Subject: Driverless rice seeder for our district machinery pools

Dear design office,

We run the machinery pools of a provincial rice extension service. Too few people are left to sow by hand. We need a driverless seeder that drops sprouted rice in hills, straight into puddled paddies. A person must also be able to ride and drive it between fields.

We buy by public tender: 100 machines a year, with a ceiling of 30,000 US dollars each. Bids are also scored on whether a village workshop can repair the machine.

Sowing: ten rows, 250 mm apart, with 3 to 10 seeds in a hill and a hill every 100 to 250 mm. Each row lies in a furrow 50 mm wide and 30 mm deep, with a drainage furrow of 100 by 40 mm between rows. The machine carries 69 kg of seed, which weighs 0.69 kg a litre. We expect at least 1.2 hectares an hour on the straight, rows within 50 mm of the planned line, and eight-hour days with stops only for refilling.

Fields: about 200 mm of mud over a hard pan, in air of up to 40 °C. Heavy machines bog down, so it may weigh at most 950 kg empty. To cross bunds, the sowing gear must rise at least 500 mm above hard ground.

Our trailers and sheds take 3.6 m in length, 3.0 m in width and 2.6 m in height.

Safety: a stop button on the machine, a radio stop or a loss of electric power must each bring it to rest and hold it there. Guards must follow ISO 4254-1. Steps, floor and seat must carry a rider of 900 N. The electrics must be 12 V, to suit our workshops' chargers and batteries.

Please tell us openly where a target can't be met.

Regards,
Head of Machinery, Provincial Rice Extension Service

---

**What the mud asks of the carrier**

Ten rows at 250 mm make a pass of 2.5 m, so 1.2 ha/h asks for 1.33 m/s. I design for 1.5 m/s. At the mass limit, with seed and rider, the machine weighs 950 + 69 + 92 = 1,111 kg, or 10.9 kN. I take a quarter of that as drag of wheels and seeder together, 2.7 kN, which is an estimate to be tested. All four wheels are driven: 1,200 N·m at a rear wheel's radius of 0.45 m gives 2.7 kN, and the relief valves allow 1,800 N·m, or 4.0 kN. That about equals the drag, with half as much again to climb out of a hole.

A battery drive is tempting. But 2.7 kN at 1.5 m/s is 4 kW, and eight hours of it is 32 kWh, over 200 kg of cells at 0.15 kWh/kg. That loses on mass, on price and on charging time. I choose a 14.7 kW petrol engine, which also has to feed the transmission's losses, the lift and the meters. At an assumed 3.5 litres an hour, its 10 litre tank lasts nearly three hours.

A hydrostatic transaxle beats a gearbox with a clutch, because one lever sets speed and direction, and one small servo can move that lever. The servo's 12 N·m on a 60 mm arm gives 200 N. I expect the lever to need about a quarter of that. Engine, transaxle, rear gearbox and bevel gears are bought. At 100 machines a year patterns and gear cutting for a transaxle of my own would strain the price ceiling, and a workshop can order these units.

The front wheels are 650 mm across and the rear ones 900 mm, all narrow, with lugs. The front axle lies 235 mm above its wheel centres and drives them through bevel gears in its ends and in the knuckles.

**Steering with and without a rider**

A hydraulic steering valve would be strong, but it leaves the rider without a mechanical link. I put a 36 N·m servo beside the column, geared 2:1 down to 18 N·m there. The 15:1 steering box makes 270 N·m of it. Through a pitman lever of 161 mm and knuckle levers of 143 mm, that is about 240 N·m at the knuckles, and 210 at the inner one on full lock. The bad case is one front wheel running against a clod with half the machine's drag: 1.35 kN, 130 mm from its kingpin, asks for 176 N·m. Friction isn't in these figures: on full lock the steering gear must pass on 84% of the servo's rated torque, or 56% of its peak, which is half as much again. The box's efficiency must still come from its maker. The differential shares the drive equally, so straight ahead its pull on the two knuckles cancels; full lock in deep mud is to be tested.

**One float, ten meters**

A rigidly hung seeder would dig in whenever the carrier pitches. Mine hangs on a parallel linkage, so it rises and sinks without tilting against the carrier. It also rolls 5 degrees each way on one fore-and-aft pin, which lets the ends of the 2.6 m float follow 113 mm up or down. A small skid under the float reads the mud's height, and the lift carries part of the weight to suit.

One single-acting cylinder does the lifting, and the seeder sinks by its own weight. With 40 mm bore, 25 mm rod and 140 bar it pulls 10.7 kN. Its lever is shortest at the top of travel, 132 mm, which still gives 1.4 kN·m. The seeder, at an estimated 121 kg plus 69 kg of seed, asks for 190 × 9.81 × 0.53 = 0.99 kN·m with the links level, and links and hitch bring that to nearly 1.1. Travel is 600 mm: from standing on a hard floor up to 600 mm of clearance. A normally closed valve screwed into the cylinder's port holds the load, so a burst hose can't drop it.

For metering I weigh air against cells. Air needs a fan and ten hoses, and wet sprouts stick in hoses. A cell wheel needs only a slow shaft. Each wheel is 100 mm across with eight cells, and sliding blades set the cells' depth for 3 to 10 grains. The wheels are driven from the transaxle, so spacing follows the tyres at any speed, apart from their slip. In one gear a cell wheel turns 9 × 0.8 × 0.5 × 0.5 = 1.8 times per wheel turn. A hill then falls every 2,827 / (1.8 × 8) = 196 mm. Four more gears are to cover the rest: 100 to 250 mm asks for take-off ratios from 1.57 down to 0.63 in place of the 0.8, and the transaxle's order must still name them. A chain between meters five and six drives the shaft from its middle, so each half turns only five meters.

I prefer ten hoppers to one long trough, in which seed would run to the low side whenever the seeder rolls.

**What a hundred a year can pay for**

Frames are sawn box section and laser-cut plate, welded, which any village workshop can mend. The rails are 40 × 60 × 4 mm and the floor bearers 40 × 40 × 3 mm. A rider on the outer edge of a step bends a bearer to about 155 MPa, under half of what S355 yields at. The big covers are vacuum formed in ASA, because at 100 sets a year a steel mould for each would never pay. That asks for 4 degrees of draft on the decks and generous radii. Grilles, visor and gear cover are printed in PA12. Only parts that come ten or more to a machine, at least a thousand a year, earn injection moulds: meter housings, belt covers, cell wheels, hoppers and lids. Axle housings and knuckles are sand cast and machined only where something seats or bolts on.

The float's ends are separate wings of 488 mm on bolts, so a bent end can be changed alone.

**Stopping, cooling, wiring**

Springs apply the brake, and a 12 V valve holds it off and keeps the transmission's bypass shut. The stop button and the radio stop lie in series in the line that feeds this valve, the servo relay, the lift valves and the fuel solenoid. Opening either one, or losing current, applies the brake wherever the speed lever stands.

The radiator needs 0.3 m³/s of air, warmed by 40 K, to take 14 kW. Foam seals keep hot air from returning to the fan. Power and signal trunks run under the deck and enter the control cabinet from below through glands. The antenna leads run along the gantry and down its right post. The fuel hose runs outboard under the right deck, away from the radiator's hot air.

**Building and servicing it**

The frame comes first, then tank, drive line, axles, steering, engine and dash. Lift, wheels, covers, steps and gantry follow. The seeder is built on the bench and pinned on late, and the battery goes in last. One screw frees the hood, which slides forward. The seat tips up off the fuel filler. Each meter has a plug for emptying it.

**Against the brief**

- Output: to be tested. The drive's rated speed gives 2.5 m × 1.49 m/s = 1.34 ha/h, but deep mud may slow it, and hills 100 mm apart turn the cell wheels at 112 rpm, where they may not fill. In that case they need more cells, so as to turn slower.
- Ten rows at 250 mm: met. The furrow formers have the asked sizes, but how the mud stands behind them is to be tested. So are hill spacing in all five gears, seeds per hill and the 50 mm line.
- Payload: met. Lift and frame are designed for 69 kg. Ten hoppers 259 mm high would hold 8.4 litres each, or 58 kg together, so mine are 319 mm high. At 0.041 m² inside, the 60 mm give each nearly 2.5 litres more, and ten hold 108 litres, or 75 kg, so 69 kg lies about 20 mm below the brim.
- Size: 3.2 × 2.65 × 2.35 m against 3.6 × 3.0 × 2.6 m, met.
- Mass: my budget is 740 kg, and the parts may add up to about 820 kg. Both meet 950 kg; to be weighed.
- Clearance of 500 mm: met, with 600 mm level and about 510 mm at full roll.
- 12 V: met, with one 12 V battery and 12 V units; only the control board's logic and a few sensors take 5 V from it.
- Rider's 900 N: the bearers hold; steps, seat and floor are to be load-tested.
- Stops, the guards on belts, chain and shaft under ISO 4254-1, 40 °C air and the eight-hour day: to be tested. The brake's torque isn't specified yet; it must be worked out for your steepest ramp, which I need to know.
- Mud of 200 mm: traction is to be tested. The front knuckles, the carrier's lowest parts between its wheels, clear the mud by 31 mm while the pan holds.
- Village repair: frame, float and steps can be welded there; castings, covers, gears and electronics must be ordered.
- Price: not costed, so the 30,000 dollars aren't shown; parts, labour and moulds must be added up before a bid. Bought drive units, welded tube, formed covers and few moulds serve it.

Two weak spots stay open. The wheels run 600 mm from the middle, almost under the rows at 625 mm, so the float must close their ruts. If field trials show that it doesn't, it needs rut closers ahead of it, or the carrier another track. And a plain U-turn, about a centre some 1.5 m away, shifts the machine 3.0 m, so it must swing back half a metre to the next pass; the steering program has to include that.

design.py (build123d, millimetres) builds the pieces and their assembly, and ends with product, the parts list, where each made piece names the folder of its shop programs. Its other words: bodies: what moves as one, the first standing still; joins: how the copies of a body hold; joints: a tree, each at 0 in the pose drawn; stops: copies that meet at the end of a range; loops: pins that close a linkage; couples: gears, screws, belts and cables; rolls: how it runs on the floor; springs: their two ends; cables: drawn only; order: each copy with the way it comes from, and how far; show: about six seconds of the product at work; along: threaded on before the wire is fixed; carries: the load of its use; yearly: how many are made in a year; spec: the ratings, loads, sizes and flows of such a product; drives: what moves each axis; tools: tool points with their payload. Part 1 of 7:

FILE: design.py
"""Driverless ten-row paddy hill-drop seeder. x to the driver's right, y forward, z up from the hardpan under the rear axle."""

import functools
import math
from contextlib import contextmanager

from build123d import *


# ---- Wheels
WHEELBASE, TRACK, REAR_R, FRONT_R = 1050, 1200, 450, 325
REAR_RIM, FRONT_RIM = (365, 40, 30, 3), (255, 30, 50, 4)  # inside radius, depth, width and wall of the box section, which bears 6 MPa in the tyre press
REAR_LUGS, FRONT_LUGS, REAR_TYRE_FROM = 16, 12, 390
SPOKES, SPOKE, SPOKE_FROM, DISC_T = 5, 25, 72, {"Rear": 12, "Front": 10}  # 85 MPa in the discs for 1 kN across the tyre
REAR_SPOKE, FRONT_SPOKE = (50, SPOKE, 3), (SPOKE, SPOKE, 2.5)  # rolling under 2.6 kN, the rear spokes' welds see a range of 45 MPa, and last for good under 52
HUB_PILOT, HUB_PCD, HUB_BOLTS = 64, 100, 4

# ---- Deck and platform
DECK_Z, DECK_HALF, DECK_SKIRT, DECK_WALL, DECK_EDGE, FORM_DRAFT = 800, 750, 95, 4, 14, 4
DECK_REAR, DECK_SEAM = 362, 1150
DECK_PLAN = [(DECK_HALF, 300, 40), (DECK_HALF, 1125, 50), (540, 1125, 30), (540, 1640, 250), (330, 1960, 200)]  # right half, at the skirt's edge
ENGINE_WELL = [(247, 1020, 30), (247, 1650, 20), (150, 1790, 20)]
SEAT_WELL = (190, 725)  # half width, front
PLATFORM_Z, PLATFORM_WALL, PLATFORM_SKIRT, PLATFORM_REAR = 1024, 3, 44, 22
PLATFORM_GAP = 1.6  # over the deck: more than frame and shells can stray together
RISER_FOOT, RISER_TOP, RISER_R = 385, 315, 60
ARCH = [(0, DECK_Z), (345, DECK_Z), (290, PLATFORM_Z - PLATFORM_SKIRT, 70), (0, PLATFORM_Z - PLATFORM_SKIRT)]
HUMP_HALF, HUMP_FRONT, SKIRT_NOTCH = 245, 790, (22, 11, 24)  # a notch behind each screw: half width at foot and head, height
DECK_SCREWS_X, FRONT_DECK_SCREW_X, PLATFORM_SCREWS_X = (320, 660), 440, (320, 660)
PANEL_HOLE, SEAT_SPACER = 9, 16  # the holes let the plastic grow 1.5 each way in the sun

# ---- Bonnet: rows of z, rear y, front y, half width
SHELL_WALL, SHELL_EDGE, TRIM_GAP, NOSE_FULL, TAIL_FULL, WIDEST = 3, 8, 0.2, 2.6, 3.0, 0.48
BONNET_TOP, COLLAR_TOP, DESK_Z, BINNACLE_TOP = 1125, 1152, 1192, 1348
BONNET = [(DECK_Z, 905, 1870, 296), (880, 911, 1864, 291), (960, 918, 1845, 285), (1030, 926, 1806, 278), (1085, 935, 1748, 268), (BONNET_TOP, 944, 1682, 255)]
COLLAR = [(BONNET_TOP, 948, 1678, 251), (1139, 951, 1650, 246), (COLLAR_TOP, 955, 1618, 240)]
CONSOLE = [(COLLAR_TOP, 957, 1600, 237), (1200, 975, 1560, 226), (1250, 1015, 1505, 203), (1300, 1070, 1435, 170), (BINNACLE_TOP, 1140, 1360, 122)]
VISOR = [(BINNACLE_TOP, 1232, 1356, 112), (1364, 1236, 1345, 98), (1378, 1244, 1325, 72), (1386, 1256, 1302, 38)]
SEAM_FOOT, SEAM_LEAN = 1335, 29  # the seam between hood and cowl
PANEL_FOOT, PANEL_LEAN = 1160, 24  # the binnacle's flat face
VENTS = {"upper": [(1325, 980, 8), (1684, 972, 8), (1610, 1030, 90), (1490, 1050, 200), (1283, 1052, 8)],
         "lower": [(1440, 850, 8), (1625, 848, 8), (1690, 908, 8), (1500, 940, 200), (1360, 944, 8)]}
GRILLE_T, GRILLE_GAP, GRILLE_RIM, SLAT_PITCH, SLAT_GAP, SLOT_ROWS = 6, 0.15, 5, 14, 10.5, {"upper": 5, "lower": 6}
COWL_SCREWS, SERVO_LEAD_AT, NOSE_SCREW, NOSE_LEAN, CATCH_T, CATCH_SCREWS = [(-70, 1005), (70, 1005)], (-51, 1133), (1869.22, 825), 2.7, 3, 12
LEVER_AT, LEVER_SCREWS, LEVER_LEAN = (140, 1105), 70, (20, 12)
MARKER_Y, MARKER_THREAD, MARKER_BEND = 1608, 6, 30
CENTRE_MARKER = [(0, MARKER_Y, 1106), (0, MARKER_Y, 1370), (0, 1528, 1535)]

# ---- Gantry, rails and steps
POST_X, POST_Y, INNER_POST_Y, INNER_POST_TOP, GANTRY_Z = 635, 1600, 1222, 1670, 2280
POST_D, HOOP_D, RAIL_D, TUBE_WALL = 32, 25, 28, 2
GANTRY_BEND, HOOP_BEND, RAIL_BEND, HANDRAIL_BEND = 110, 50, 56, 52
FOOT_T, FOOT_HALF, FOOT_Y, FOOT_BOLTS, FASCIA_Z = 8, 80, (1150, 1685), 48, (762, 850)
FOOT_Z = DECK_Z - DECK_WALL + FOOT_T
GANTRY = [(-POST_X, 0, FOOT_Z), (-POST_X, 0, GANTRY_Z), (POST_X, 0, GANTRY_Z), (POST_X, 0, FOOT_Z)]
HOOP_Z, HOOP_REAR = (1312, 1570), 1090
HOOP = [(0, POST_Y + 20, HOOP_Z[0]), (0, HOOP_REAR, HOOP_Z[0]), (0, HOOP_REAR, HOOP_Z[1]), (0, POST_Y + 20, HOOP_Z[1])]
POST_BOLTS, FASCIA_BOLT = (1055, 1640), (180, 814)
KNOB_Z, ANTENNA_X, ANTENNA_T, ANTENNA_PLUG, CLAMP_X, CLAMP_Z = 1474, 780, 4, 40, 480, 2125
HANDRAIL_X, HANDRAIL_Y, HANDRAIL_TOP = 980, (212, 385), 1357
TREAD_T, TREAD_X, TREAD_Y, UPPER_TREAD_Y = 3, (754, 1005), (315, 1010), (185, 315)
TREAD_Z, UPPER_TREAD_Z = DECK_Z - DECK_WALL + TREAD_T, PLATFORM_Z - PLATFORM_WALL + TREAD_T
TREAD_SCREWS_X, STRUT_X, STRUT, FASCIA_T = (790, 930), 850, (25, 25, 2), 2
HANDRAIL = [(0, HANDRAIL_Y[0], UPPER_TREAD_Z), (0, HANDRAIL_Y[0], HANDRAIL_TOP), (0, HANDRAIL_Y[1], HANDRAIL_TOP), (0, HANDRAIL_Y[1], TREAD_Z)]
GUARD_HALF = [(HANDRAIL_X, HANDRAIL_Y[0] + RAIL_D, 1185), (HANDRAIL_X, HANDRAIL_Y[0] + RAIL_D, 1300), (785, 288, 1574)]
GUARD_RAIL = [(-x, y, z) for x, y, z in GUARD_HALF] + GUARD_HALF[::-1]
GUARD_BOLTS_Z = (1205, 1255)
STEP_X, STEP_Y, STEP_HALF = 800, 835, 148
STEP_SIDE = [(0, DECK_Z - DECK_WALL), (0, 715), (45, 478)]
STEP = [(x, -STEP_HALF, z) for x, z in STEP_SIDE] + [(x, STEP_HALF, z) for x, z in STEP_SIDE[::-1]]
SIDE_MARKER_X, SIDE_MARKER_Y, SIDE_MARKER_Z, SIDE_MARKER_DROP, MARKER_D = {"left": 980, "right": 830}, 1550, 836, 365, 8  # the arms slide
MARKER_ARM, MARKER_SOCKET, MARKER_CLAMP, MARKER_OFFSET = 320, (20, 30), (20, 30, 48), 5
MARKER_BORE = MARKER_D + 0.3  # the rods slide in it with their coat on
BATTERY, BATTERY_Y, BATTERY_Z, TRAY_BOLTS, STRAP_T = (129, 238, 203), 1405, 700, 142, 2  # JIS B24
BATTERY_POSTS, POST_HIGH, PAD_T, PAD_SQUEEZE = [(38, -90), (38, 90)], 22, 5, 1
HOOP_PAD_T, SLEEVES = 3, {6: (11, 2), 8: (12, 1.5)}  # by bolt: the tube that keeps it from crushing a rail

# ---- Chassis; box sections are width, height, wall
RAIL, BEARER, JOIST, STRINGER, RAIL_SLEEVE = (40, 60, 4), (40, 40, 3), (30, 30, 3), (20, 20, 1.5), (20, 4.5)
STRINGERS_X, OUTER_STRINGERS_X = (275, 385, 500), (615, 772)  # close enough for the floor to carry a person
RIVET_NUTS = {6: (9, 12, 6.5), 8: (11, 15, 8)}  # countersunk: hole, length as set, thread
CASE_HALF, PLATE_T = 130, 8  # the gear cases hang between plates on the rails' inner faces
RAIL_X, RAIL_Y = CASE_HALF + PLATE_T + RAIL[0] / 2, (40, 1840)
BEARER_TOP = DECK_Z - DECK_WALL
RAIL_TOP = BEARER_TOP - BEARER[1]
RAIL_Z = RAIL_TOP - RAIL[1] / 2
BEARERS_Y, BEARER_HALF, STUBS_Y, STUB_END, NOSE_BEARER_Y, NOSE_BEARER_HALF, NOTCH = (400, 930), 985, (1180, 1655), 700, 1820, 330, 44
JOISTS_Y, JOIST_HALF, JOIST_NOTCH, JOIST_TOP = (72, 250), 715, 34, PLATFORM_Z - PLATFORM_WALL
SEAT_POSTS_Y, SEAT_PLATE_T, SEAT_X, SEAT_Y, SEAT_REST, SEAT_PIVOT, SEAT_TIP = (280, 695), 5, 110, (380, 680), (410, 1059), (715, 1072), 74
SEAT_PLAY, SCREW_SHOULDER = 1, 6  # between each runner and the bracket's ear; the length that a shoulder screw leaves free
SEAT_BOLTS = [(s * 65, y) for s in (-1, 1) for y in SEAT_Y]
TANK_Y, FILLER_HOLE, FOOTWELL_Y = 585, 70, 790
TANK_HALF, TANK_FOOT, TANK_NECK, TANK_FLANGE, TANK_SLEEVE, CRADLE_T, CRADLE_SQUEEZE = 102, 650, 58, (70, 6), 14, 3, 0.5  # the flange: half length, thickness
FUEL_X, FUEL_D = 335, 10  # the fuel hose runs outboard, clear of the radiator's air
PEDAL_AT, PEDAL_BOLTS, PEDAL_LEAD, PEDAL_PIVOT, PEDAL_RISE, PEDAL_SWING = (sum(STRINGERS_X[1:]) / 2, 1010), [(-20, -38), (20, -38)], (0, 50), 20, 35, 18
WHEEL_AT, COLUMN_LEAN, COLUMN_HOLE, LOOM_HOLE_Y, PANEL_MID = (1010, 1383), 20, 48, 1230, 85  # steering wheel's centre (y, z)
TIE_X, STAY_X, STAY_W, BRACKET_T, TANK_EARS = 678, 635, 130, 4, 50
TANK_BOLTS, TANK_PADS = [(s * RAIL_X, k * TANK_EARS) for s in (-1, 1) for k in (-1, 1)], 65
CASE_BOLTS, GEARBOX_BOLTS = [(820, 667), (960, 667), (1125, 667)], [(-50, 555), (30, 555), (110, 555)]
TORQUE_ARM, TORQUE_BOLTS = (80, 385), [(107, 485), (105, 410)]  # a leg of each tower plate reaches down ahead of the rear axle: its rear edge and its foot
CASE_DOWEL, CASE_DOWELS = (12, 30), [(-10, 555), (106, 447)]  # 1080 N m at a rear wheel ask 5.2 kN of the worst bolt, which grips with 9; the dowels alone would bear it at 90 MPa
DASH_T, DASH_FEET, BOX_BOLTS_Y, BOXES_Z = 3, (1050, 1080, 1375, 1405), (1325, 1445), {"Inertial unit": 950, "Fuse box": 980}
DASH_WINDOWS, AIR_CLEANER = [(1305, 1480, 862, 918), (1305, 1500, 1042, 1100), (1382, 1500, 995, 1100)], (1435, 1045)  # with the hood off, the air cleaner's element draws out through the left side
RADIATOR_HALF, RADIATOR_Y, RADIATOR_Z, RADIATOR_TANK, FAN, FAN_Z = 175, (1250, 1292), (842, 1115), 24, (240, 1345), 990  # a core of 0.08 m2: 0.3 m3/s, warmed by 40 K, takes 14 kW
RADIATOR_BOLTS, HOSE_D, HOSES, HOSE_Y = [(sum(RADIATOR_Y) / 2, z) for z in (880, 1060)], 22, [(163, 1025), (-163, 900)], (1322, 1480)
BAY_SEAL_T, CORE_SEAL_Y, STARTER_LEAD = 20, 1265, (135, 795)
OIL_COOLER, OIL_PORT, OIL_HOSE_D = (140, 132, 14), (132, 1285, 822), 13  # half width, height, depth: at 45 W/K in fresh air it keeps the oil near 75 C with 1.3 kW of loss
HEADER_Y, HEADER_D, HEADER_Z, HEADER_CAP, HEADER_BOLTS = 1455, 110, (1158, 1222), (50, 1306), [(0, -44), (0, 44)]  # the circuit's highest point; its cap stands in the console's front slope
HEADER_HOLE = HEADER_CAP[0] + 6
HEADER_PORTS, HEADER_PORT_X, HEADER_PORT_Z = {"vent": (1, -18, 10), "fill": (-1, 18, 16)}, 12, 1104  # the side that each points to, its y, and its hose
DASH_X, DASH_TOP, LOOM_WAY = RAIL_X + RAIL[0] / 2, BONNET_TOP - SHELL_WALL, (1222, 1085)
PANEL_SCREWS, GROMMET, LOOM_GROMMET = [(-88, PANEL_MID), (88, PANEL_MID)], 20, 35
CLIP_HOLE, CLIP_FOOT, RAIL_CLIPS, STRINGER_CLIPS, DASH_CLIP, CHEEK_CLIP = 6.5, 4, (330, 660, 980, 1165), (1230, 1260, 1540), (1213, 850), (-730, 480)
POST_TIES = (930, 1100, 1400, 1700, 2000)

# ---- Drive line
AXLE_Z, KINGPIN_X, AXLE_FLANGE, AXLE_PCD, CAP_PCD, SEAL_CAP_PCD, SEAL_CAP_D = 560, 470, 140, 114, 98, 102, 118
AXLE_RECESS, AXLE_DOWEL, DOWEL, CASE_SHIM = (70, 7), (0, -AXLE_PCD / 2), (8, 20), 1.5  # each gear case clears its plates by one shim a side
CRANK, CASE_INPUT, BELT_X, PULLEYS, ENGINE_FEET, MOUNT_T = (1570, 860), (1200, 630), -212, (120, 160), (1465, 1605), 12
JOCKEY_AT, JOCKEY_D, JOCKEY_SLOT, JOCKEY_T, JOCKEY_LONG = (1445, 599), 120, (560, 672), 8, 52  # slid up, it frees 55 of belt for fitting; slid down, it takes up 3%
GROOVES, PULLEY_HALF = (-9.5, 9.5), 22  # ISO 4183 SPB; two belts carry 19 kW
BELT_GUARD, BELT_GUARD_X, BELT_GUARD_BOLTS = [(1108, 494), (1500, 494), (1680, 752), (1108, 752)], 252, (272, 300)
SPACING_KNOB, KNOB_WELL = (-60, 847), 34
PROP_Z, PROP_Y, PROP_D, PTO_X, PTO_Z, PTO_Y, SHAFT_D, PIN_IN = 520, (170, 770), 25, 95, 610, (-100, 770), 20, 20
PTO_BEARING_Y, BLOCK_SCREWS, GEARBOX_TOP, VALVE_Y, VALVE_Z = -7, 27, 580, 840, 694
SOCKET_DEEP, SOCKET_BEARING, END_FLOAT = 40, (44, 32, 44), 2  # the line shafts slide and tilt in their sockets, as the frame's tolerance and twist ask
BRAKE_VALVE, NEUTRAL_SWITCH = (60, 1060, 740), (112, 1165, 720)
B6004, B32005, B6205, B6209, SEAL, SEAL_SLEEVE = (20, 42, 12), (25, 47, 15), (25, 52, 15), (45, 85, 19), (55, 72, 12), 15
TIGHT, K6, P9 = 0.015, 0.01, 0.02  # an N7 seat, for an outer ring that has one shoulder only; a k6 seat for an inner ring; a P9 seat for a key
KEY_6, KEY_6_LONG = (6, 6, 3.5, 22), (6, 6, 3.5, 40)  # DIN 6885 A: width, height, depth in the shaft, length
SPLINES = {20: (0.8, 23, 15), 25: (1, 23, 14), 30: (1, 28, 16), 40: (1.25, 30, 21), 45: (1.25, 34, 16)}  # by diameter: module, teeth, relief; cut to full depth by the gear hob
SPLINE_PLAY, SLIDING_PLAY, RELIEF_R = 0.06, 0.2, 2
MITRE, PINION, CROWN, GEAR_SHIM = (4, 18, 18, 17), (3.5, 14, 40, 24), (3.5, 40, 14, 24), 0.5  # straight bevels: module, teeth, the mate's teeth, face
# With 450 N m at a front wheel the mitres' flanks bear 1280 MPa and the final pair's 1360; the lower kingpin bearing takes 8.6 kN of its static 32
MITRE_BORE, MITRE_PILOT = 25, 9  # each mitre gear is centred on its bearing's ground seat, which runs on under it
WHEEL_SHAFT_D, HUB_BORE, HUB_LONG, HUB_FACE, CROWN_BORE, CLUTCH_BORE = 52, 45, 60, 28, 30, 40
HUB_X = TRACK / 2 + SPOKE / 2 - HUB_FACE
DRUM_R, DRUM_BORE, DRUM_FACE, DRUM_BACK, DRUM_PCD, NECK_TOP, NECK_FLANGE, NECK_PCD, NIPPLE_Z = 94, 152, 52, -36, 170, 135, 130, 110, 104
NIPPLE_FACE, OIL_PLUGS, SWIVEL_RING, COVER_RING = 47.5, [(0, -64), (0, 64)], (66, 2.5, 144.5), (149, 2, DRUM_FACE - 4)  # O-rings: bore, cord, place
RING_LEAD, V_RING = (2, 20), (6, 9)  # length and angle of the cone that leads an O-ring into its bore; section and fitted width of a VA-70, whose lip asks for a face of 88
SWIVEL_D, BUSH_D, BUSH_FOOT, BUSH_FLANGE, SLEEVE_FOOT, SLEEVE_SEAT, SLEEVE_TOP = 60, 68, 86, 4, 76, 172, 179
SHOULDER_D, CUP_D, CUP_TOP, SWIVEL_WASHER, CLIP_ROOM = 70, 90, 151, (75, 3), (80, BUSH_FOOT + 2)
SWIVEL_CLIP_Z = BUSH_FOOT - 0.2 - SWIVEL_WASHER[1]
HEAD_BORE, SPIGOT_D, HEAD_FACE, MITRE_LONG, CROWN_X = 84, 80, 60, 36, (14, 45)
HEAD_R, HEAD_FLANGE, HEAD_PCD, UPPER_BEARING_Z = 56, 118, 100, SLEEVE_TOP - B32005[2]
AXLE_SEAT, NECK_CORE, HALF_SHAFT_END, CAP_THREAD, DRUM_THREAD, DRUM_REGISTER, DRUM_RELIEF = 13, 63, 92, 15, 17, 8, 44
MITRE_BACK = AXLE_Z - FRONT_R - SLEEVE_TOP
REAR_BEARING_X, REAR_HOUSING_END = HUB_X - SEAL_SLEEVE - B6209[2], 575
FRONT_BEARING_X = REAR_BEARING_X - KINGPIN_X
REAR_RATIO, FINAL_RATIO, HYDROSTATIC_RATIO, BARREL_D, GEAR_GAP = 9, CROWN[1] / PINION[1], 2.5, 70, 0.5
MOTOR_PINION_R, DIFFERENTIAL_R, TAKE_OFF_GEARS, TAKE_OFF_GEARS_Y, REAR_CROWN_R = 15, 85, (14, 17.5), (830, 846), 90

# ---- Steering and speed control
ARM_T, STEERING_ARM, PITMAN_Y, PITMAN, PITMAN_PCD, BALL_W, BALL_SPACER = 8, (90, 150), 1320, (20, -160), 48, 16, 4  # at full lock the inner wheel has 40 degrees, the outer 30
PITMAN_DOWELS = [(-PITMAN_PCD / 2, 0), (PITMAN_PCD / 2, 0)]  # a round and a diamond pin carry the servo's peak of 405 N m at 170 and 250 MPa of shear, without the bolts' friction
DIAMOND = (7.95, 2, 6.5)  # the diamond pin's head: diameter, land, width; it lets the holes' distance stray 0.1 each way
CLUTCH_ARM, CLUTCH_PIVOT, CLUTCH_SHAFT = 140, (90, 210), 50  # a rod turns the rear gearbox's clutch lever with the pitman arm; past 15 degrees its cam frees the inner rear wheel
STEERING_PLATE_T, STEERING_BOLTS, STEERING_RATIO, STEERING_TURN = 10, [(-75, 1235), (75, 1235), (-75, 1355), (75, 1355)], 15, 480
COLUMN_TUBE, COLUMN_FOOT, COLUMN_TOP, COLUMN_SHAFT, COLUMN_SOCKET = (38, 3), -560, -104, (-600, -34), -522  # along the column from the wheel's centre
SERVO_PLATE_T, SERVO_ANGLE, SERVO_PCD, GEAR_FOOT, GEAR_FACE, GEAR_LONG, GEAR_PIN, WHEEL_PIN = 5, 135, 42, -100, 16, 30, 23, -50
MODULE, COLUMN_TEETH, SERVO_TEETH, BACKLASH, GEAR_HUB = 2, 24, 48, 0.15, 36
SERVO_OUT, GEAR_COVER_SCREWS = MODULE * (COLUMN_TEETH + SERVO_TEETH) / 2, [(18, -38), (18, 38)]
COLUMN_BUSH, COLUMN_POSTS, COLUMN_FLANGE_T, BOOT_T = (33, 25), [(-88, 1027), (88, 1027), (60, 1122)], 5, 3
COLUMN_CLIP, COLUMN_FLANGE_Z = COLUMN_TOP - COLUMN_BUSH[1] - 0.2 - GEAR_SHIM, DESK_Z + BOOT_T
SPEED_SERVO_Y, SPEED_ARM, SPEED_ARM_X, SPEED_ARM_T, SPEED_LINK_T, SPEED_SWING = 1345, 60, 150, 6, 5, 20

# ---- Lift, (y, z)
LOWER_PIVOT, UPPER_PIVOT, LINK, LIFT_ARM, CYLINDER_BASE, LIFT_RANGE = (-40, 660), (10, 930), (-530, -40), (-85, 840), (455, 850), (-19, 52)  # right down, the seeder stands on a hard floor
LOWER_HITCH, UPPER_HITCH = [(y + LINK[0], z + LINK[1]) for y, z in (LOWER_PIVOT, UPPER_PIVOT)]
LINK_X, UPPER_LINK_X, HITCH_X, PIN_D, SLEEVE_D, LINK_BUSH, ROLL_BUSH = 40, 24, 52, 20, 35, (20, 23, 21.5, 30, 1.5), (40, 44, 30, 52, 2)
CLIPS = {20: (19, 1.2, 2.6, 4), 25: (23.9, 1.2, 3, 4.4), 30: (28.6, 1.5, 3.5, 5), 60: (57, 2, 5.8, 7.4)}  # DIN 471: groove, thickness, width, lug
FLAG, FLAG_T, FLAG_TURN = 34, 4, {LOWER_PIVOT: 0, UPPER_PIVOT: 270, CYLINDER_BASE: 225, LIFT_ARM: 290, LOWER_HITCH: 90, UPPER_HITCH: 215}
LINK_CLIPS = [(LOWER_PIVOT[0] + k * LINK[0], LOWER_PIVOT[1] + k * LINK[1]) for k in (0.7, 0.3)]
LINK_WEB_T, LINK_DRAIN = 3, (8, 40)  # the strips that box the lower link; their hole's diameter, and its distance from the end
CLIP_PLAY, STROKE, PORTS, PORT_FACE, STROKE_PLUG = 0.8, 220, [(46, 0), (294, 0)], 35, (95, 0)
LOWERING_HOSE, LOWERING_PLUG = (0, 42, 24), (-45, 0, 58)  # on the lowering valve
ROLL_Z, ROLL_RANGE, ROLL_SLEEVE, ROLL_SLEEVE_D, HITCH_WEBS, KEEPER_BOLTS = 530, 5, (-790, -672), 56, (-670, -600), [(-11, 0), (11, 0)]
ROLL_JOURNAL = ROLL_BUSH[0] - 0.2  # the bushes close by 0.2 at -30 C, and still run free
SPRING_AT, SPRING, TONGUE_T, YOKE_HALF, YOKE_Y, YOKE_T = (-650, 795), (4, 40, 7, 115), 20, 98, -692, 5  # wire, outside, coils, free length
TONGUE_WEB_T = 12  # with 1 kN on the float's end the tongue bears 95 MPa, and its web 105
FRONT_CROSS, REAR_CROSS_Y, GUARD_BALL, GUARD_WALL = (-130, PTO_Z), -720, 37.5, 2

# ---- Float and seeder frame, (y, z)
ROWS, ROW_PITCH = 10, 250
ROWS_X = [ROW_PITCH * (k - (ROWS - 1) / 2) for k in range(ROWS)]
FLOAT_T, FLOAT_HALF, FLOAT_JOINT, LEDGE_Z, SOLE_Z, SOLE_Y, LEDGE_Y = 3, 1300, 812, 372, 212, (-1090, -985), (-790, -678)
FLOAT = [(LEDGE_Y[1], LEDGE_Z), (LEDGE_Y[0], LEDGE_Z), (SOLE_Y[1], SOLE_Z), (SOLE_Y[0], SOLE_Z), (SOLE_Y[0], 235)]
RIB_T, RIBS_X, WING_RIB_X, RIB_BOLTS, BEAM_POST_X = 4, (200, 600), 1090, [(-860, 334), (-1030, 229)], 715
STAND_HOLES, STAND_HOLE_Z = (-1019, -1045, -1071), 247  # in the sockets for the parking stand, whose bolts stay in the outer two
BOARD_FROM, BOARD_Y, BOARD_TOP, BOARD_BOLTS = 150, -690, 476, [(x, -714) for x in (200, 550, 900, 1250)]
SEED_FURROW, WATER_FURROW = (50, 30, 30), (100, 80, 40)  # top, bottom, depth
SKID_AT, SKID_X, SKID_SCREWS, SKID_RANGE, SENSOR_X = (-722, 330), -30, [(-7, 0), (7, 0)], (-12, 22), -44  # the height follower
SHEET_T, FENDER_T, FENDER_BOLTS, FENDER_RIB, FENDER_RIBS = 2, 3, [(-712, 278), (-800, 274)], (144, 20), [(-660, 214, 90), (-850, 306, 4)]  # each rib's start and slope
BEAM, BEAM_Y, BEAM_TOP, BEAM_HALF, APRON_X, APRON_SCREWS = (50, 50, 3), -950, 422, 1175, 370, 250
HEADSTOCK_X, HEADSTOCK_WEBS, LUG_T = 40, (-780, -700), 6
GUARD_SCREWS = [(-16, 600), (16, 600)]

# ---- Seed meter: u forward and v up from the cell wheel's axis
METER_Y, METER_Z, BRUSH_V, CELL_WHEEL_R, CELLS, HEX, JOURNAL = -1116, 392, 81, 50, 8, 12, 20
METER_HALF, BULGE_HALF, METER_WALL, METER_DRAFT, MOUTH_V, GATE_V, GATE_T, GATE_BOLT_U = 42, 28, 3, 1, 150, 124, 1.5, -72
GATE_OPEN, GATE_STROKE, GATE_SCALE = 24, 40, (18, 30)
METER = [(112, MOUTH_V), (112, 75, 20), (70, 15, 20), (70, -35, 30), (48, -67, 12), (-42, -67, 12), (-58, -40, 20), (-58, 40, 20), (-50, 70, 20), (-50, MOUTH_V)]
BULGE = [(-30, 108), (-60, 108, 10), (-108, 8, 20), (-102, -24, 20), (-58, -66, 12), (-30, -66)]
SHUT_OFF, GATE_SLOT, GATE_LIP = 3.5, (GATE_V - 0.4, GATE_V + 2.4, 38.5), 2  # degrees of lean where a mould's halves shut on each other; the slot's floor, roof and half width
DEFLECTOR, CHAMBER_FLOOR = [(-6.5, -70), (-3.4, -70), (11.6, -53.6), (9.6, -52)], [(50.4, 7), (80.5, 25), (80, 28), (49.8, 9.8)]
METER_OUTLETS = [(-36, -3, 20), (4, 30, 12)]  # from, to and half width: for the seed, and for chaff and water behind the deflector
BULGE_EDGE, ROOT_R, METER_RIBS = 5, 1, [(-46, -12.5, BRUSH_V), (-54, -14, 45), (-54, -12.5, 0)]
METER_EARS, REAR_EAR, NECK_PIN, BELT_COVER_SCREW, BELT_COVER_DEEP = [(116, 105), (74, -12)], (-85, -46), (31, 139), (0, 48), 19
GUARD_ROLLERS, ROLLER_D, ROLLER_LONG, GUARD_BELT = [(57.6, 130), (88, 180), (57.6, 245)], 12, 47, (44, 1.5)  # radius and angle
METER_TEETH, METER_BELT_X, DRAIN_AT, DRAIN_D = (20, 40), -51.5, (58, 36), 25  # HTD 5M
CELL, CELL_DISC_T, GROOVE = (12, 8, 6.8), 1, 1.5  # along the rim, deep and across, for ten grains; no grain (2 thick) enters a groove or passes a blade
CELL_RIM, CELL_WEB, CELL_BACK, CELL_BLEND = 2.5, 2.8, 2.1, 1.5  # the wheel's walls: rim, web and behind a cell, and the radius between them
BLADE_T, BLADE_GAP, BLADE_WAY, BLADE_TRAVEL, BLADE_TAIL, BLADE_SCREW, BLADE_INDEX = 1, 1.5, 315, 8.4, 8, 92, 100  # pushed right in, the blades leave one layer of three grains
EJECTOR = (49, -40)  # the tip of the blades' straight edge, which lies along their slide: at every setting it crosses the rim over the outlet, and ends in the deflector
HOPPER = [(0, 38.5, 76.5, 6), (25, 38.9, 77.2, 6), (86, 77, 128, 22), (319, 82.4, 133.4, 24.7)]  # height, half width, half length, corner; ten hold 108 litres
HOPPER_V, HOPPER_WALL, HOPPER_RIM, LID_WALL, GATE_RAIL = 127, 2.4, 4, 2, 14
COUPLING, COUPLING_PIN, CHAIN_PITCH, SPROCKET_TEETH, CHAIN_LINKS, CHAIN_TAKE_UP = (22, 60), 18, 12.7, 15, 56, 7
CHAIN_SPAN = (CHAIN_LINKS - SPROCKET_TEETH) / 2 * CHAIN_PITCH
SHAFT_Z, SEED_GEARBOX_Y = METER_Z + BRUSH_V, METER_Y + CHAIN_SPAN
CASE_T, CASE_FLOOR, CASE_ROOF, CASE_SCREWS = 4, BEAM_TOP + 1, 522, [(-885, 390), (-830, 390)]  # the chain case
CASE_INSIDE = {"left": HEADSTOCK_X + LUG_T, "right": HEADSTOCK_X - CASE_T}  # it stands midway between the two middle meters
FLANGE_UNIT, FLANGE_BOLTS = (55, 8, 22), [(-35.5, 0), (35.5, 0)]  # KFL004: width, flange, height
SEED_GEARBOX_BOLTS = [(x, y) for x in (-30, 30) for y in (-53, 53)]

# ---- Driving kit
CABINET, CABINET_AT, CABINET_T, CABINET_RAIL_T = (310, 400, 200), (1455, 1125), 1.5, 8
DOOR_GAP, GASKET_T, GASKET_SQUEEZE = 0.5, 6, 2
DOOR_LOCK, LOCK_SCREWS, LOCK_CASE = (118, 0), [(0, -36), (0, 36)], (10, 27)
DOOR_FACE = CABINET[2] + GASKET_T - GASKET_SQUEEZE + CABINET_T
CABINET_BOLTS, DOOR_SCREWS = [(u, v) for u in (-125, 125) for v in (-155, 155)], [(v, CABINET[2] - 11) for v in (-110, 110)]
GLANDS, GLAND_D = [(u, 45) for u in (-115, -69, -23, 23, 69, 115)] + [(-46, 100)], 25
BOARD, BOARD_AT, BOARD_HOLES, STANDOFF = (170, 90), (-40, -60), [(u, v) for u in (-80, 80) for v in (-40, 40)], 10
TERMINALS = {"supply": (-40, -37), "stop": (-24, -37), "radio": (-10, -37), "bus": (8, -37), "valves": (30, -37), "controls": (60, -37),
             "display": (-55, 37), "receiver": (-25, 37), "relay": (30, 37), "brake": (52, 37)}
RADIO_SCREWS = [(-60, 0), (60, 0)]
RECEIVER_AT, RECEIVER_SCREWS, RELAY_AT = (0, 80), 85, (90, -30)
ARM_Z, DISPLAY_AT, STOP_X, DISPLAY_PLATE_T = 1425, (450, 1542), 322, 3
VESA_75, STOP_SCREWS = [(u, v) for u in (-37.5, 37.5) for v in (-37.5, 37.5)], [(-20, -27), (20, 27)]


# ======================================================================== features

XY, YZ, ZX, XZ = Plane.XY, Plane.YZ, Plane.ZX, Plane.XZ
CUT, KEEP = Mode.SUBTRACT, Mode.INTERSECT
FAR = 3000
EDGE_BREAK = 0.3  # all laser-cut metal is tumbled or brushed to this; drawn on the large pieces that a hand meets most
PITCH = {3: 0.5, 4: 0.7, 5: 0.8, 6: 1, 8: 1.25, 10: 1.5, 12: 1.75}


def tan(degrees):
    return math.tan(math.radians(degrees))


def polar(radius, degrees, centre=(0, 0)):
    return centre[0] + radius * math.cos(math.radians(degrees)), centre[1] + radius * math.sin(math.radians(degrees))


def ring(pcd, count, first=45):
    return [polar(pcd / 2, first + 360 * k / count) for k in range(count)]


def both(points):
    """The points and their mirror images; a right half gives a whole outline."""
    return [*points, *[(-p[0], *p[1:]) for p in reversed(points)]]


def rect(u0, u1, v0, v1, r=0):
    return [(u0, v0, r), (u1, v0, r), (u1, v1, r), (u0, v1, r)]


def path(corners, radii, closed=False):
    """Straights through the corners, joined by arcs of those radii."""
    corners, runs = [Vector(c) for c in corners], []
    for k, (c, r) in enumerate(zip(corners, radii)):
        if r:
            a, b = (corners[k - 1] - c).normalized(), (corners[(k + 1) % len(corners)] - c).normalized()
            half = math.acos(a.dot(b)) / 2
            runs.append([c + a * (r / math.tan(half)), c + (a + b).normalized() * (r / math.sin(half) - r), c + b * (r / math.tan(half))])
        else:
            runs.append([c])
    with BuildLine() as line:
        for run, after in zip(runs, runs[1:] + [runs[0] if closed else None]):
            if len(run) == 3:
                ThreePointArc(*run)
            if after and (after[0] - run[-1]).length > 1e-6:
                Line(run[-1], after[0])
    return line.wire()


def outline(points):
    """A sketch through corners (u, v) or (u, v, radius)."""
    if sum(a[0] * b[1] - a[1] * b[0] for a, b in zip(points, points[1:] + points[:1])) < 0:
        points = points[::-1]
    edge = path([p[:2] for p in points], [p[2] if len(p) > 2 else 0 for p in points], closed=True)
    with BuildSketch() as sketch:
        make_face(edge.edges())
    return sketch.sketch.face()


def pad(plane, shape, start, end, mode=Mode.ADD, draft=0):
    """Extrudes an outline from start to end along the plane's normal; it narrows by the draft."""
    face = plane.offset(start) * (outline(shape) if isinstance(shape, list) else shape)
    if draft and end < start:
        add(extrude(face, start - end, dir=plane.z_dir, taper=draft, mode=Mode.PRIVATE).mirror(plane.offset(start)), mode=mode)
    else:
        extrude(face, end - start, dir=plane.z_dir, taper=draft, mode=mode)


def spin(plane, profile, at=((0, 0),), mode=Mode.ADD):
    """Revolves a profile (radius, height) about the plane's normal, at each point."""
    section = outline(profile)
    for point in at:
        origin = plane.from_local_coords(point)
        revolve(Plane(origin, plane.x_dir, -plane.y_dir) * section, Axis(origin, plane.z_dir), mode=mode)


def boss(plane, d, start, end, at=((0, 0),), mode=Mode.ADD):
    with BuildSketch(plane.offset(start)) as circles:
        with Locations(*[tuple(p) for p in at]):
            Circle(d / 2)
    extrude(circles.sketch, end - start, dir=plane.z_dir, mode=mode)


def bore(plane, d, at=((0, 0),), start=-FAR, end=FAR):
    boss(plane, d, start, end, at, CUT)


def tapped(plane, d, deep, at=((0, 0),)):
    """Blind threads below the plane, with the tap drill's run-out and point."""
    core, floor = (d - PITCH[d]) / 2, -deep - 2 * PITCH[d]
    spin(plane, [(0, 0), (d / 2, 0), (d / 2, -deep), (core, -deep), (core, floor), (0, floor - core * tan(31))], at, CUT)


def rivet_holes(plane, d, at=((0, 0),)):
    """Countersunk holes for rivet nuts, through the wall that lies below the plane."""
    r = RIVET_NUTS[d][0] / 2
    spin(plane, [(0, 0), (r + 1, 0), (r, -1), (r, -8), (0, -8)], at, CUT)


def hexagon(flats):
    return ring(flats / math.cos(math.pi / 6), 6, 0)


def pipe(corners, bend, d, wall=0):
    """Tube or rod, bent through the corners."""
    line = path(corners, [0, *[bend] * (len(corners) - 2), 0])
    with BuildSketch(Plane(corners[0], z_dir=Vector(corners[1]) - Vector(corners[0]))) as section:
        Circle(d / 2)
        if wall:
            Circle(d / 2 - wall, mode=CUT)
    sweep(section.sketch, line)


def box_tube(plane, section, start, end):
    w, h, wall = section
    pad(plane, rect(-w / 2, w / 2, -h / 2, h / 2, 1.5 * wall), start, end)
    pad(plane, rect(wall - w / 2, w / 2 - wall, wall - h / 2, h / 2 - wall, 0.5 * wall), start, end, CUT)


def folded(face, t, r=None):
    """The section of a folded strip whose metal lies to the left of the line through these corners."""
    r, pts, near, far = r or t, [Vector(p) for p in face], [], []
    for k, p in enumerate(pts):
        a = (p - pts[k - 1] if k else pts[1] - p).normalized()
        b = (pts[k + 1] - p).normalized() if k + 1 < len(pts) else a
        q, turn = p + Vector(-a.Y - b.Y, a.X + b.X) * (t / (1 + a.dot(b))), a.cross(b).Z
        radii = (0, 0) if abs(turn) < 1e-9 else (r + t, r) if turn > 0 else (r, r + t)
        near.append((p.X, p.Y, radii[0]))
        far.append((q.X, q.Y, radii[1]))
    return near + far[::-1]


def flange(plane, a, b, t, angle, shape, r=None):
    """Folds a flange (a length, or an outline along and away from the bend) on the edge a to b of a sheet that lies on the plane, left of that edge."""
    r, a, b = r or t, plane.from_local_coords(a), plane.from_local_coords(b)
    flat, long = Plane(b, a - b, plane.z_dir), (a - b).length
    hinge = Axis(b + plane.z_dir * (t + r if angle > 0 else -r), flat.x_dir * math.copysign(1, angle))
    revolve(Plane(b, flat.x_dir, -flat.y_dir) * outline(rect(0, long, 0, t)), hinge, abs(angle))
    leaf = flat * outline(shape if isinstance(shape, list) else rect(0, long, 0, shape))
    extrude(leaf.rotate(hinge, abs(angle)), t, dir=plane.z_dir.rotate(Axis((0, 0, 0), hinge.direction), abs(angle)))


def brushed(sheet, edge):
    """A flat or folded piece with the cut edges of its outline and windows broken on both sides; with no edge, as it is cut."""
    with BuildPart() as piece:
        add(sheet)
        neighbours, sides, cut = {}, list(piece.faces().sort_by(SortBy.AREA)[-2:]), []
        for face in piece.faces():
            for line in face.edges():
                neighbours.setdefault(line, []).append(face)
        for face in sides:
            for line, other in [(line, other) for line in face.edges() for other in neighbours[line] if other not in sides and not line.is_closed]:
                if other.normal_at(line @ 0.5).dot(face.normal_at(line @ 0.5)) > 0.9:
                    sides.append(other)  # on round a bend
                else:
                    cut.append(line)
        if edge:
            chamfer(cut, edge)
    return piece.part


def plan_point(row, turn):
    z, rear, front, half = row
    c, s, widest = math.cos(turn), math.sin(turn), rear + WIDEST * (front - rear)
    full, reach = (NOSE_FULL, front - widest) if c < 0 else (TAIL_FULL, widest - rear)
    r = (abs(c) ** full + abs(s) ** full) ** (-1 / full)
    return Vector(half * r * s, widest - reach * r * c, z)


def skin(rows, wall=0, mode=Mode.ADD):
    """Lofts a bonnet shape through its plan rows, or the face that lies one wall inside it."""
    sections = []
    for k, row in enumerate(rows):
        points = []
        for turn in (i * math.pi / 16 for i in range(32)):
            up = plan_point(rows[min(k + 1, len(rows) - 1)], turn) - plan_point(rows[max(k - 1, 0)], turn)
            n = (plan_point(row, turn + 0.01) - plan_point(row, turn - 0.01)).cross(up).normalized()
            points.append(plan_point(row, turn) - Vector(n.X, n.Y) * (wall / (1 - n.Z ** 2)))
        sections.append(Face(Wire(Edge.make_spline(points, periodic=True, parameters=list(range(33))))))
    loft(sections, mode=mode)


def leaning(y, z, lean):
    """A plane through (y, z) that leans back from upright; its normal points forward and up, its v down."""
    return Plane((0, y, z), (1, 0, 0), (0, *polar(1, lean)))


# ======================================================================== bonnet, deck and platform

SEAM = [(SEAM_FOOT - (min(z, BONNET_TOP - SHELL_EDGE) - DECK_Z) * tan(SEAM_LEAN), z, r) for z, r in ((DECK_Z - 15, 0), (BONNET_TOP - SHELL_EDGE, 12), (BONNET_TOP + 15, 0))]
PANEL = Plane((0, PANEL_FOOT, DESK_Z), (1, 0, 0), (0, *polar(1, 180 - PANEL_LEAN)))
NOSE, LEAD_HOLES = leaning(*NOSE_SCREW, NOSE_LEAN), [*both([LEVER_AT]), SERVO_LEAD_AT]
HOOD_SLOT = rect(-14, 14, LEVER_AT[1], MARKER_Y + 14, 14)  # slides past the instrument lead and the marker
THROUGH_TOP = (BONNET_TOP - SHELL_WALL, BONNET_TOP)
LEVER_POSTS = both([(LEVER_AT[0], LEVER_AT[1] + s * LEVER_SCREWS / 2) for s in (-1, 1)])


def column_y(z):
    return WHEEL_AT[0] + (WHEEL_AT[1] - z) * tan(COLUMN_LEAN)


@functools.cache
def bonnet_body(wall=0):
    with BuildPart() as body:
        skin(BONNET, wall)
        if wall:
            split(bisect_by=XY.offset(BONNET_TOP - wall), keep=Keep.BOTTOM)
        fillet(body.faces().sort_by(Axis.Z)[-1].edges(), SHELL_EDGE - wall)
    return body.part


def make_hood():
    with BuildPart() as hood:
        add(bonnet_body())
        add(bonnet_body(SHELL_WALL), mode=CUT)
        pad(YZ, [*SEAM, (800, SEAM[-1][1]), (800, SEAM[0][1])], -400, 400, CUT)
        for vent in VENTS.values():
            pad(YZ, vent, -400, 400, CUT)
        pad(XY, HOOD_SLOT, *THROUGH_TOP, CUT)
        bore(NOSE, 6.6, start=-10, end=10)
        split(bisect_by=XY.offset(DECK_Z + 2 * TRIM_GAP))
    return hood.part


def make_cowl():
    with BuildPart() as cowl:
        add(bonnet_body())
        add(bonnet_body(SHELL_WALL), mode=CUT)
        bore(XY, 6.6, COWL_SCREWS, *THROUGH_TOP)
        bore(XY, GROMMET + 8, LEAD_HOLES, *THROUGH_TOP)
        bore(XY, 26, LEVER_POSTS + COLUMN_POSTS, *THROUGH_TOP)
        bore(XY, COLUMN_HOLE, [(0, column_y(BONNET_TOP))], *THROUGH_TOP)
        pad(YZ, [*SEAM, (2000, SEAM[-1][1]), (2000, SEAM[0][1])], -400, 400, CUT)
        split(bisect_by=XY.offset(DECK_Z + TRIM_GAP))
    return cowl.part


def grille(vent, side):
    """A slatted insert, flush with the hood."""
    window = outline(VENTS[vent]).outer_wire()
    field, box = Face(window.offset_2d(-GRILLE_RIM)), window.bounding_box()
    with BuildPart() as insert:
        pad(YZ, Face(window.offset_2d(-GRILLE_GAP)), side * 50, side * 400)
        add(bonnet_body(), mode=KEEP)
        add(bonnet_body(GRILLE_T), mode=CUT)
        with BuildSketch(YZ) as slots:
            with Locations(box.center()):
                with GridLocations(box.size.X / 3, SLAT_PITCH, 3, SLOT_ROWS[vent]):
                    Rectangle(box.size.X / 3 - 6, SLAT_GAP)
            add(field, mode=KEEP)
        extrude(amount=side * 400, mode=CUT)
    return insert.part


def make_upper_grille_left():
    return grille("upper", -1)


def make_upper_grille_right():
    return grille("upper", 1)


def make_lower_grille_left():
    return grille("lower", -1)


def make_lower_grille_right():
    return grille("lower", 1)


def collar_body(wall=0):
    with BuildPart() as body:
        skin(COLLAR, wall)
        if wall:
            split(bisect_by=XY.offset(COLLAR_TOP - wall), keep=Keep.BOTTOM)
        fillet(body.faces().sort_by(Axis.Z)[-1].edges(), SHELL_EDGE - wall)
    return body.part


def make_bonnet_top():
    with BuildPart() as top:
        add(collar_body())
        add(collar_body(SHELL_WALL), mode=CUT)
        bore(XY, 16, LEVER_POSTS + COLUMN_POSTS + LEAD_HOLES)
        bore(XY, 10, [(0, MARKER_Y)])
        bore(XY, HEADER_D + 6, [(0, HEADER_Y)])
        bore(XY, 20, [(0, LOOM_HOLE_Y)])
        bore(XY, COLUMN_HOLE, [(0, column_y(COLLAR_TOP))])
        split(bisect_by=XY.offset(BONNET_TOP + TRIM_GAP))
    return top.part


def console_body(wall=0):
    """A dome with a level desk round the column and a leaning face for the instruments."""
    foot = (PANEL_FOOT + wall * tan(45 - PANEL_LEAN / 2), DESK_Z - wall)
    with BuildPart() as body:
        skin(CONSOLE, wall)
        if wall:
            split(bisect_by=XY.offset(BINNACLE_TOP - wall), keep=Keep.BOTTOM)
        pad(YZ, [(900, foot[1]), (*foot, 10 + wall), polar(250, 90 - PANEL_LEAN, foot), (900, 1450)], -400, 400, CUT)
        fillet([e for f in body.faces() if f.geom_type != GeomType.BSPLINE and f.center().Z > COLLAR_TOP + 1 for e in f.edges() if e.geom_type != GeomType.LINE], SHELL_EDGE - wall)
    return body.part


def make_console():
    with BuildPart() as console:
        add(console_body())
        add(console_body(SHELL_WALL), mode=CUT)
        bore(XY, 6.6, LEVER_POSTS)
        bore(XY, 16, COLUMN_POSTS + LEAD_HOLES)
        bore(XY, COLUMN_HOLE, [(0, column_y(DESK_Z))])
        bore(XY, HEADER_HOLE, [(0, HEADER_Y)])  # for the coolant's filler neck
        bore(PANEL, 20, [(0, PANEL_MID)], -10, 10)
        bore(PANEL, 4.5, PANEL_SCREWS, -6, 6)
        split(bisect_by=XY.offset(COLLAR_TOP + TRIM_GAP / 2))
    return console.part


def make_visor():
    with BuildPart() as visor:
        skin(VISOR)
        skin([(z, rear + 10, front - 12, half - 14) for z, rear, front, half in VISOR[:3]], mode=CUT)
    return visor.part


def deck_body(wall=0):
    with BuildPart() as body:
        plan = outline(both(DECK_PLAN))
        pad(XY, Face(plan.outer_wire().offset_2d(-wall)) if wall else plan, DECK_Z - DECK_SKIRT, DECK_Z - wall, draft=FORM_DRAFT)
        fillet(body.edges().group_by(Axis.Z)[-1], DECK_EDGE - wall)
    return body.part


def deck(rear, front, bearers, screws_x, more):
    with BuildPart() as panel:
        add(deck_body())
        add(deck_body(DECK_WALL), mode=CUT)
        pad(XY, rect(-FAR, FAR, rear, front), 0, FAR, KEEP)
        pad(XY, both(ENGINE_WELL), 0, FAR, CUT)
        pad(XY, rect(-SEAT_WELL[0], SEAT_WELL[0], 0, SEAT_WELL[1], 20), 0, FAR, CUT)
        for y in bearers:  # the skirt is notched over each bearer
            pad(XY, rect(-FAR, FAR, y - NOTCH / 2, y + NOTCH / 2), 0, DECK_Z - DECK_WALL, CUT)
        bore(XY, 2 * KNOB_WELL, [SPACING_KNOB])
        bore(XY, PANEL_HOLE, more + both([(x, y) for x in screws_x for y in bearers]))
    return panel.part

def make_main_deck():
    return deck(DECK_REAR, DECK_SEAM - 1, BEARERS_Y, DECK_SCREWS_X, moved([*PEDAL_BOLTS, PEDAL_LEAD], PEDAL_AT))


def make_front_deck():
    return deck(DECK_SEAM + 1, FAR, STUBS_Y, [FRONT_DECK_SCREW_X], both([(CATCH_SCREWS, NOSE_BEARER_Y)]))


def platform_body(wall=0):
    """The raised rear platform, its riser, and the hump under the seat."""
    top, back = PLATFORM_Z - wall, wall * math.hypot(1, (RISER_FOOT - RISER_TOP) / (PLATFORM_Z - DECK_Z))
    brow = RISER_TOP - back + wall * (RISER_FOOT - RISER_TOP) / (PLATFORM_Z - DECK_Z)
    with BuildPart() as hump:
        pad(XY, rect(wall - HUMP_HALF, HUMP_HALF - wall, 100, HUMP_FRONT - wall, 70 - wall), DECK_Z, top, draft=FORM_DRAFT)
        fillet(hump.edges().group_by(Axis.Z)[-1], 25 - wall)
    lean = (top - DECK_Z) * tan(FORM_DRAFT)
    with BuildPart() as body:
        pad(YZ, [(PLATFORM_REAR + wall, DECK_Z), (RISER_FOOT - back, DECK_Z), (brow, top, RISER_R - wall), (PLATFORM_REAR + wall + lean, top, DECK_EDGE + 2 - wall)], -FAR, FAR)
        pad(XZ, both([(DECK_HALF - wall, DECK_Z), (DECK_HALF - wall - lean, top)]), -FAR, FAR, KEEP)
        fillet([e for e in body.edges() if abs(e.center().X) > HUMP_HALF and e.center().Z > DECK_Z + 1], DECK_EDGE - wall)
        add(hump.part)
        fillet([e for e in body.edges() if abs(abs(e.center().X) - HUMP_HALF) < 40 and RISER_TOP - 45 < e.center().Y < RISER_FOOT and e.center().Z > DECK_Z + 1], 12 + wall)
    return body.part


def make_platform():
    with BuildPart() as platform:
        add(platform_body())
        add(platform_body(PLATFORM_WALL), mode=CUT)
        pad(YZ, ARCH, -FAR, FAR, CUT)  # wheel arches
        pad(XY, rect(-FAR, FAR, JOISTS_Y[1] - JOIST_NOTCH / 2, JOISTS_Y[1] + JOIST_NOTCH / 2), 0, PLATFORM_Z - PLATFORM_WALL, CUT)
        (foot, head, high), under = SKIRT_NOTCH, PLATFORM_Z - PLATFORM_SKIRT
        for x in each_side(PLATFORM_SCREWS_X):
            pad(XZ, moved(both([(foot, -1), (foot, 0), (head, high)]), (x, under)), -JOISTS_Y[0], 0, CUT)
        bore(XY, PANEL_HOLE, both([(x, JOISTS_Y[0]) for x in PLATFORM_SCREWS_X]))
        bore(XY, SEAT_SPACER + 3, SEAT_BOLTS)
        bore(XY, FILLER_HOLE, [(0, TANK_Y)])
        split(bisect_by=XY.offset(DECK_Z + PLATFORM_GAP))
    return platform.part


# ======================================================================== wheels (each turns about its z)

def rim(inside, depth, width, wall):
    with BuildPart() as hoop:
        spin(XY, rect(inside, inside + depth, -width / 2, width / 2, 1.5 * wall))
        spin(XY, rect(inside + wall, inside + depth - wall, wall - width / 2, width / 2 - wall, 0.5 * wall), mode=CUT)
    return hoop.part


def make_rear_rim():
    return rim(*REAR_RIM)


def make_front_rim():
    return rim(*FRONT_RIM)


def make_rear_tyre():
    """A narrow solid tyre with wide paddles, and a short lug between each two."""
    inside, depth, width, wall = REAR_RIM
    with BuildPart() as paddle:
        for side in (-1, 1):
            pad(XY, [(392, 12), (392, 32), (REAR_R - 1, 10), (REAR_R, 0), (REAR_R - 1, -10)], 0, side * 65, draft=2)
    with BuildPart() as lug:
        for side in (-1, 1):
            pad(XY, [(415, -14), (415, 14), (REAR_R - 1, 8), (REAR_R - 1, -8)], 0, side * 18, draft=2)
    with BuildPart() as tyre:
        spin(XY, [(REAR_TYRE_FROM + 1, -23), (REAR_TYRE_FROM, 0), (REAR_TYRE_FROM + 1, 23), (422, 23, 10), (426, 0), (422, -23, 10)])
        with PolarLocations(0, REAR_LUGS):
            add(paddle.part)
        with PolarLocations(0, REAR_LUGS, 180 / REAR_LUGS):
            add(lug.part)
        spin(XY, rect(inside - 10, inside + depth, -width / 2, width / 2, 1.5 * wall), mode=CUT)
    return tyre.part


def make_front_tyre():
    """A solid tyre with staggered lugs."""
    inside, depth, width, wall = FRONT_RIM
    with BuildPart() as tyre:
        spin(XY, [(inside + 7, -34), (inside + 6, 0), (inside + 7, 34), (298, 36, 14), (304, 0), (298, -36, 14)])
        for side in (-1, 1):
            with BuildPart(mode=Mode.PRIVATE) as lug:
                pad(XY, [(268, -17), (268, 17), (FRONT_R - 1, 11), (FRONT_R, 0), (FRONT_R - 1, -11)], 0, side * 46, draft=3)
            with PolarLocations(0, FRONT_LUGS, (side + 1) * 90 / FRONT_LUGS):
                add(lug.part)
        spin(XY, rect(inside - 10, inside + depth, -width / 2, width / 2, 1.5 * wall), mode=CUT)
    return tyre.part


def spoke(section, rim_inside):
    with BuildPart() as bar:
        box_tube(YZ, section, SPOKE_FROM, rim_inside - round(section[0] ** 2 / 8 / rim_inside, 1))
    return bar.part


def make_rear_spoke():
    return spoke(REAR_SPOKE, REAR_RIM[0])


def make_front_spoke():
    return spoke(FRONT_SPOKE, FRONT_RIM[0])


def make_rear_disc(edge=EDGE_BREAK):
    star = [p for k in range(SPOKES) for a in [360 * k / SPOKES] for p in ((*polar(190, a - 9), 6), (*polar(190, a + 9), 6), (*polar(118, a + 180 / SPOKES), 90))]
    with BuildPart() as disc:
        pad(XY, star, 0, DISC_T["Rear"])
        bore(XY, HUB_PILOT + 0.5)
        bore(XY, 13, ring(HUB_PCD, HUB_BOLTS))
    return brushed(disc.part, edge)


def make_front_disc():
    with BuildPart() as disc:
        boss(XY, 240, 0, DISC_T["Front"])
        bore(XY, HUB_PILOT + 0.5)
        bore(XY, 13, ring(HUB_PCD, HUB_BOLTS))
    return disc.part


# ======================================================================== chassis

def bar(section, start, end, nuts=(), nuts_below=(), clips=()):
    """A length of box section along x, drilled for rivet nuts (thread, places), and from below for clips."""
    with BuildPart() as tube:
        box_tube(YZ, section, start, end)
        for d, places in nuts:
            rivet_holes(XY.offset(section[1] / 2), d, [(x, 0) for x in places])
        for d, places in nuts_below:
            rivet_holes(facing((0, 0, -section[1] / 2), (0, 0, -1)), d, [(x, 0) for x in places])
        if clips:
            bore(XY, CLIP_HOLE, [(x, 0) for x in clips], end=0)
    return tube.part


def each_side(places):
    return [s * x for s in (-1, 1) for x in places]


def plate(shape, t, *holes):
    """A flat piece with holes (diameter, places)."""
    with BuildPart() as flat:
        pad(XY, shape, 0, t)
        for d, places in holes:
            bore(XY, d, places)
    return flat.part


def lozenge(a, b, r):
    """An outline with round ends about two points."""
    way = math.degrees(math.atan2(b[1] - a[1], b[0] - a[0]))
    return [(*polar(r * math.sqrt(2), way + turn, end), r) for end, turn in ((b, -45), (b, 45), (a, 135), (a, 225))]


def make_frame_rail():
    with BuildPart() as rail:
        box_tube(XZ, RAIL, -RAIL_Y[1], -RAIL_Y[0])
        bore(XY, RAIL_SLEEVE[0] + 0.25, [(0, y) for y in ENGINE_FEET])
        rivet_holes(facing((0, TANK_Y, -RAIL[1] / 2), (0, 0, -1)), 8, [(0, y) for y in each_side([TANK_EARS])])
        for s in (-1, 1):
            rivet_holes(facing((s * RAIL[0] / 2, 0, 0), (s, 0, 0)), 8, [(y, 0) for y in DASH_FEET])
        bore(YZ, CLIP_HOLE, [(y, 0) for y in RAIL_CLIPS])
    return rail.part


def make_rail_sleeve():  # keeps an engine bolt from crushing the rail
    return round_bar(RAIL_SLEEVE[0], RAIL[1], RAIL_SLEEVE[0] - 2 * RAIL_SLEEVE[1])


def make_bearer():
    return bar(BEARER, -BEARER_HALF, BEARER_HALF, [(6, each_side(DECK_SCREWS_X + TREAD_SCREWS_X))], clips=[FUEL_X])


def make_stub_bearer():
    return bar(BEARER, RAIL_X - RAIL[0] / 2, STUB_END, [(6, [FRONT_DECK_SCREW_X]), (8, [POST_X + x for x in each_side([FOOT_BOLTS])])], [(8, BELT_GUARD_BOLTS)], [FUEL_X])


def make_nose_bearer():
    return bar(BEARER, -NOSE_BEARER_HALF, NOSE_BEARER_HALF, [(6, each_side([CATCH_SCREWS]))])


def make_footwell_bearer():
    return bar(BEARER, *each_side([STRINGERS_X[0] - STRINGER[0] / 2]))


def make_pedal_plate():
    half = (STRINGERS_X[2] - STRINGERS_X[1] - STRINGER[0]) / 2
    return plate(rect(-half, half, -55, 100), LUG_T, (6, PEDAL_BOLTS), (PANEL_HOLE, [PEDAL_LEAD]))


def stringer(rear, front, clips=()):
    """Lies between two bearers, under the floor."""
    with BuildPart() as tube:
        box_tube(YZ, STRINGER, rear + BEARER[0] / 2, front - BEARER[0] / 2)
        if clips:
            bore(XY, CLIP_HOLE, [(y, 0) for y in clips], end=0)
    return tube.part


def make_main_stringer():
    return stringer(*BEARERS_Y)


def make_middle_stringer():
    return stringer(BEARERS_Y[1], STUBS_Y[0])


def make_front_stringer():
    return stringer(*STUBS_Y, STRINGER_CLIPS)


def make_rear_joist():
    return bar(JOIST, -JOIST_HALF, JOIST_HALF, [(6, each_side(PLATFORM_SCREWS_X))])


def make_front_joist():
    return bar(JOIST, -BEARER_HALF, BEARER_HALF, [(6, each_side(TREAD_SCREWS_X))])


def make_joist_tie():
    return bar(JOIST, 0, JOISTS_Y[1] - JOISTS_Y[0] - JOIST[0])


def make_seat_post():
    return bar(JOIST, RAIL_TOP, JOIST_TOP - SEAT_PLATE_T)


def make_seat_plate():
    with BuildPart() as base:
        pad(XY, rect(-178, 178, JOISTS_Y[1] + JOIST[0] / 2, SEAT_POSTS_Y[1] + 30, 5), 0, SEAT_PLATE_T)
        bore(XY, FILLER_HOLE, [(0, TANK_Y)])
        rivet_holes(XY.offset(SEAT_PLATE_T), 8, SEAT_BOLTS)
    return base.part


FLANGE_Z, CRADLE_Z = RAIL_TOP - RAIL[1] - TANK_FLANGE[1], TANK_FOOT + CRADLE_SQUEEZE - PAD_T


def make_tank_cradle():
    """Carries the tank on pads, and shields it from the take-off shaft. Its bolts bear on steel sleeves in the tank's flange."""
    with BuildPart() as cradle:
        wall = TANK_HALF + 2 * CRADLE_T
        pad(XZ, folded(both([(-DASH_X, FLANGE_Z - CRADLE_T), (-wall, FLANGE_Z - CRADLE_T), (-wall, CRADLE_Z - CRADLE_T)]), CRADLE_T), -TANK_FLANGE[0], TANK_FLANGE[0])
        bore(XY, 9, TANK_BOLTS)
    return cradle.part


def make_tank_pad():
    return plate(rect(-20, 20, -55, 55, 5), PAD_T)


def make_platform_stay():
    y = JOISTS_Y[1] + JOIST[0] / 2
    with BuildPart() as stay:
        pad(YZ, folded([(y, JOIST_TOP - 6), (y, 965), (348, 782), (BEARERS_Y[0] - BEARER[0] / 2, 782)], BRACKET_T), -STAY_W / 2, STAY_W / 2)
    return stay.part


def flag_screws(*pivots):
    return [polar(FLAG, FLAG_TURN[at], at) for at in pivots]
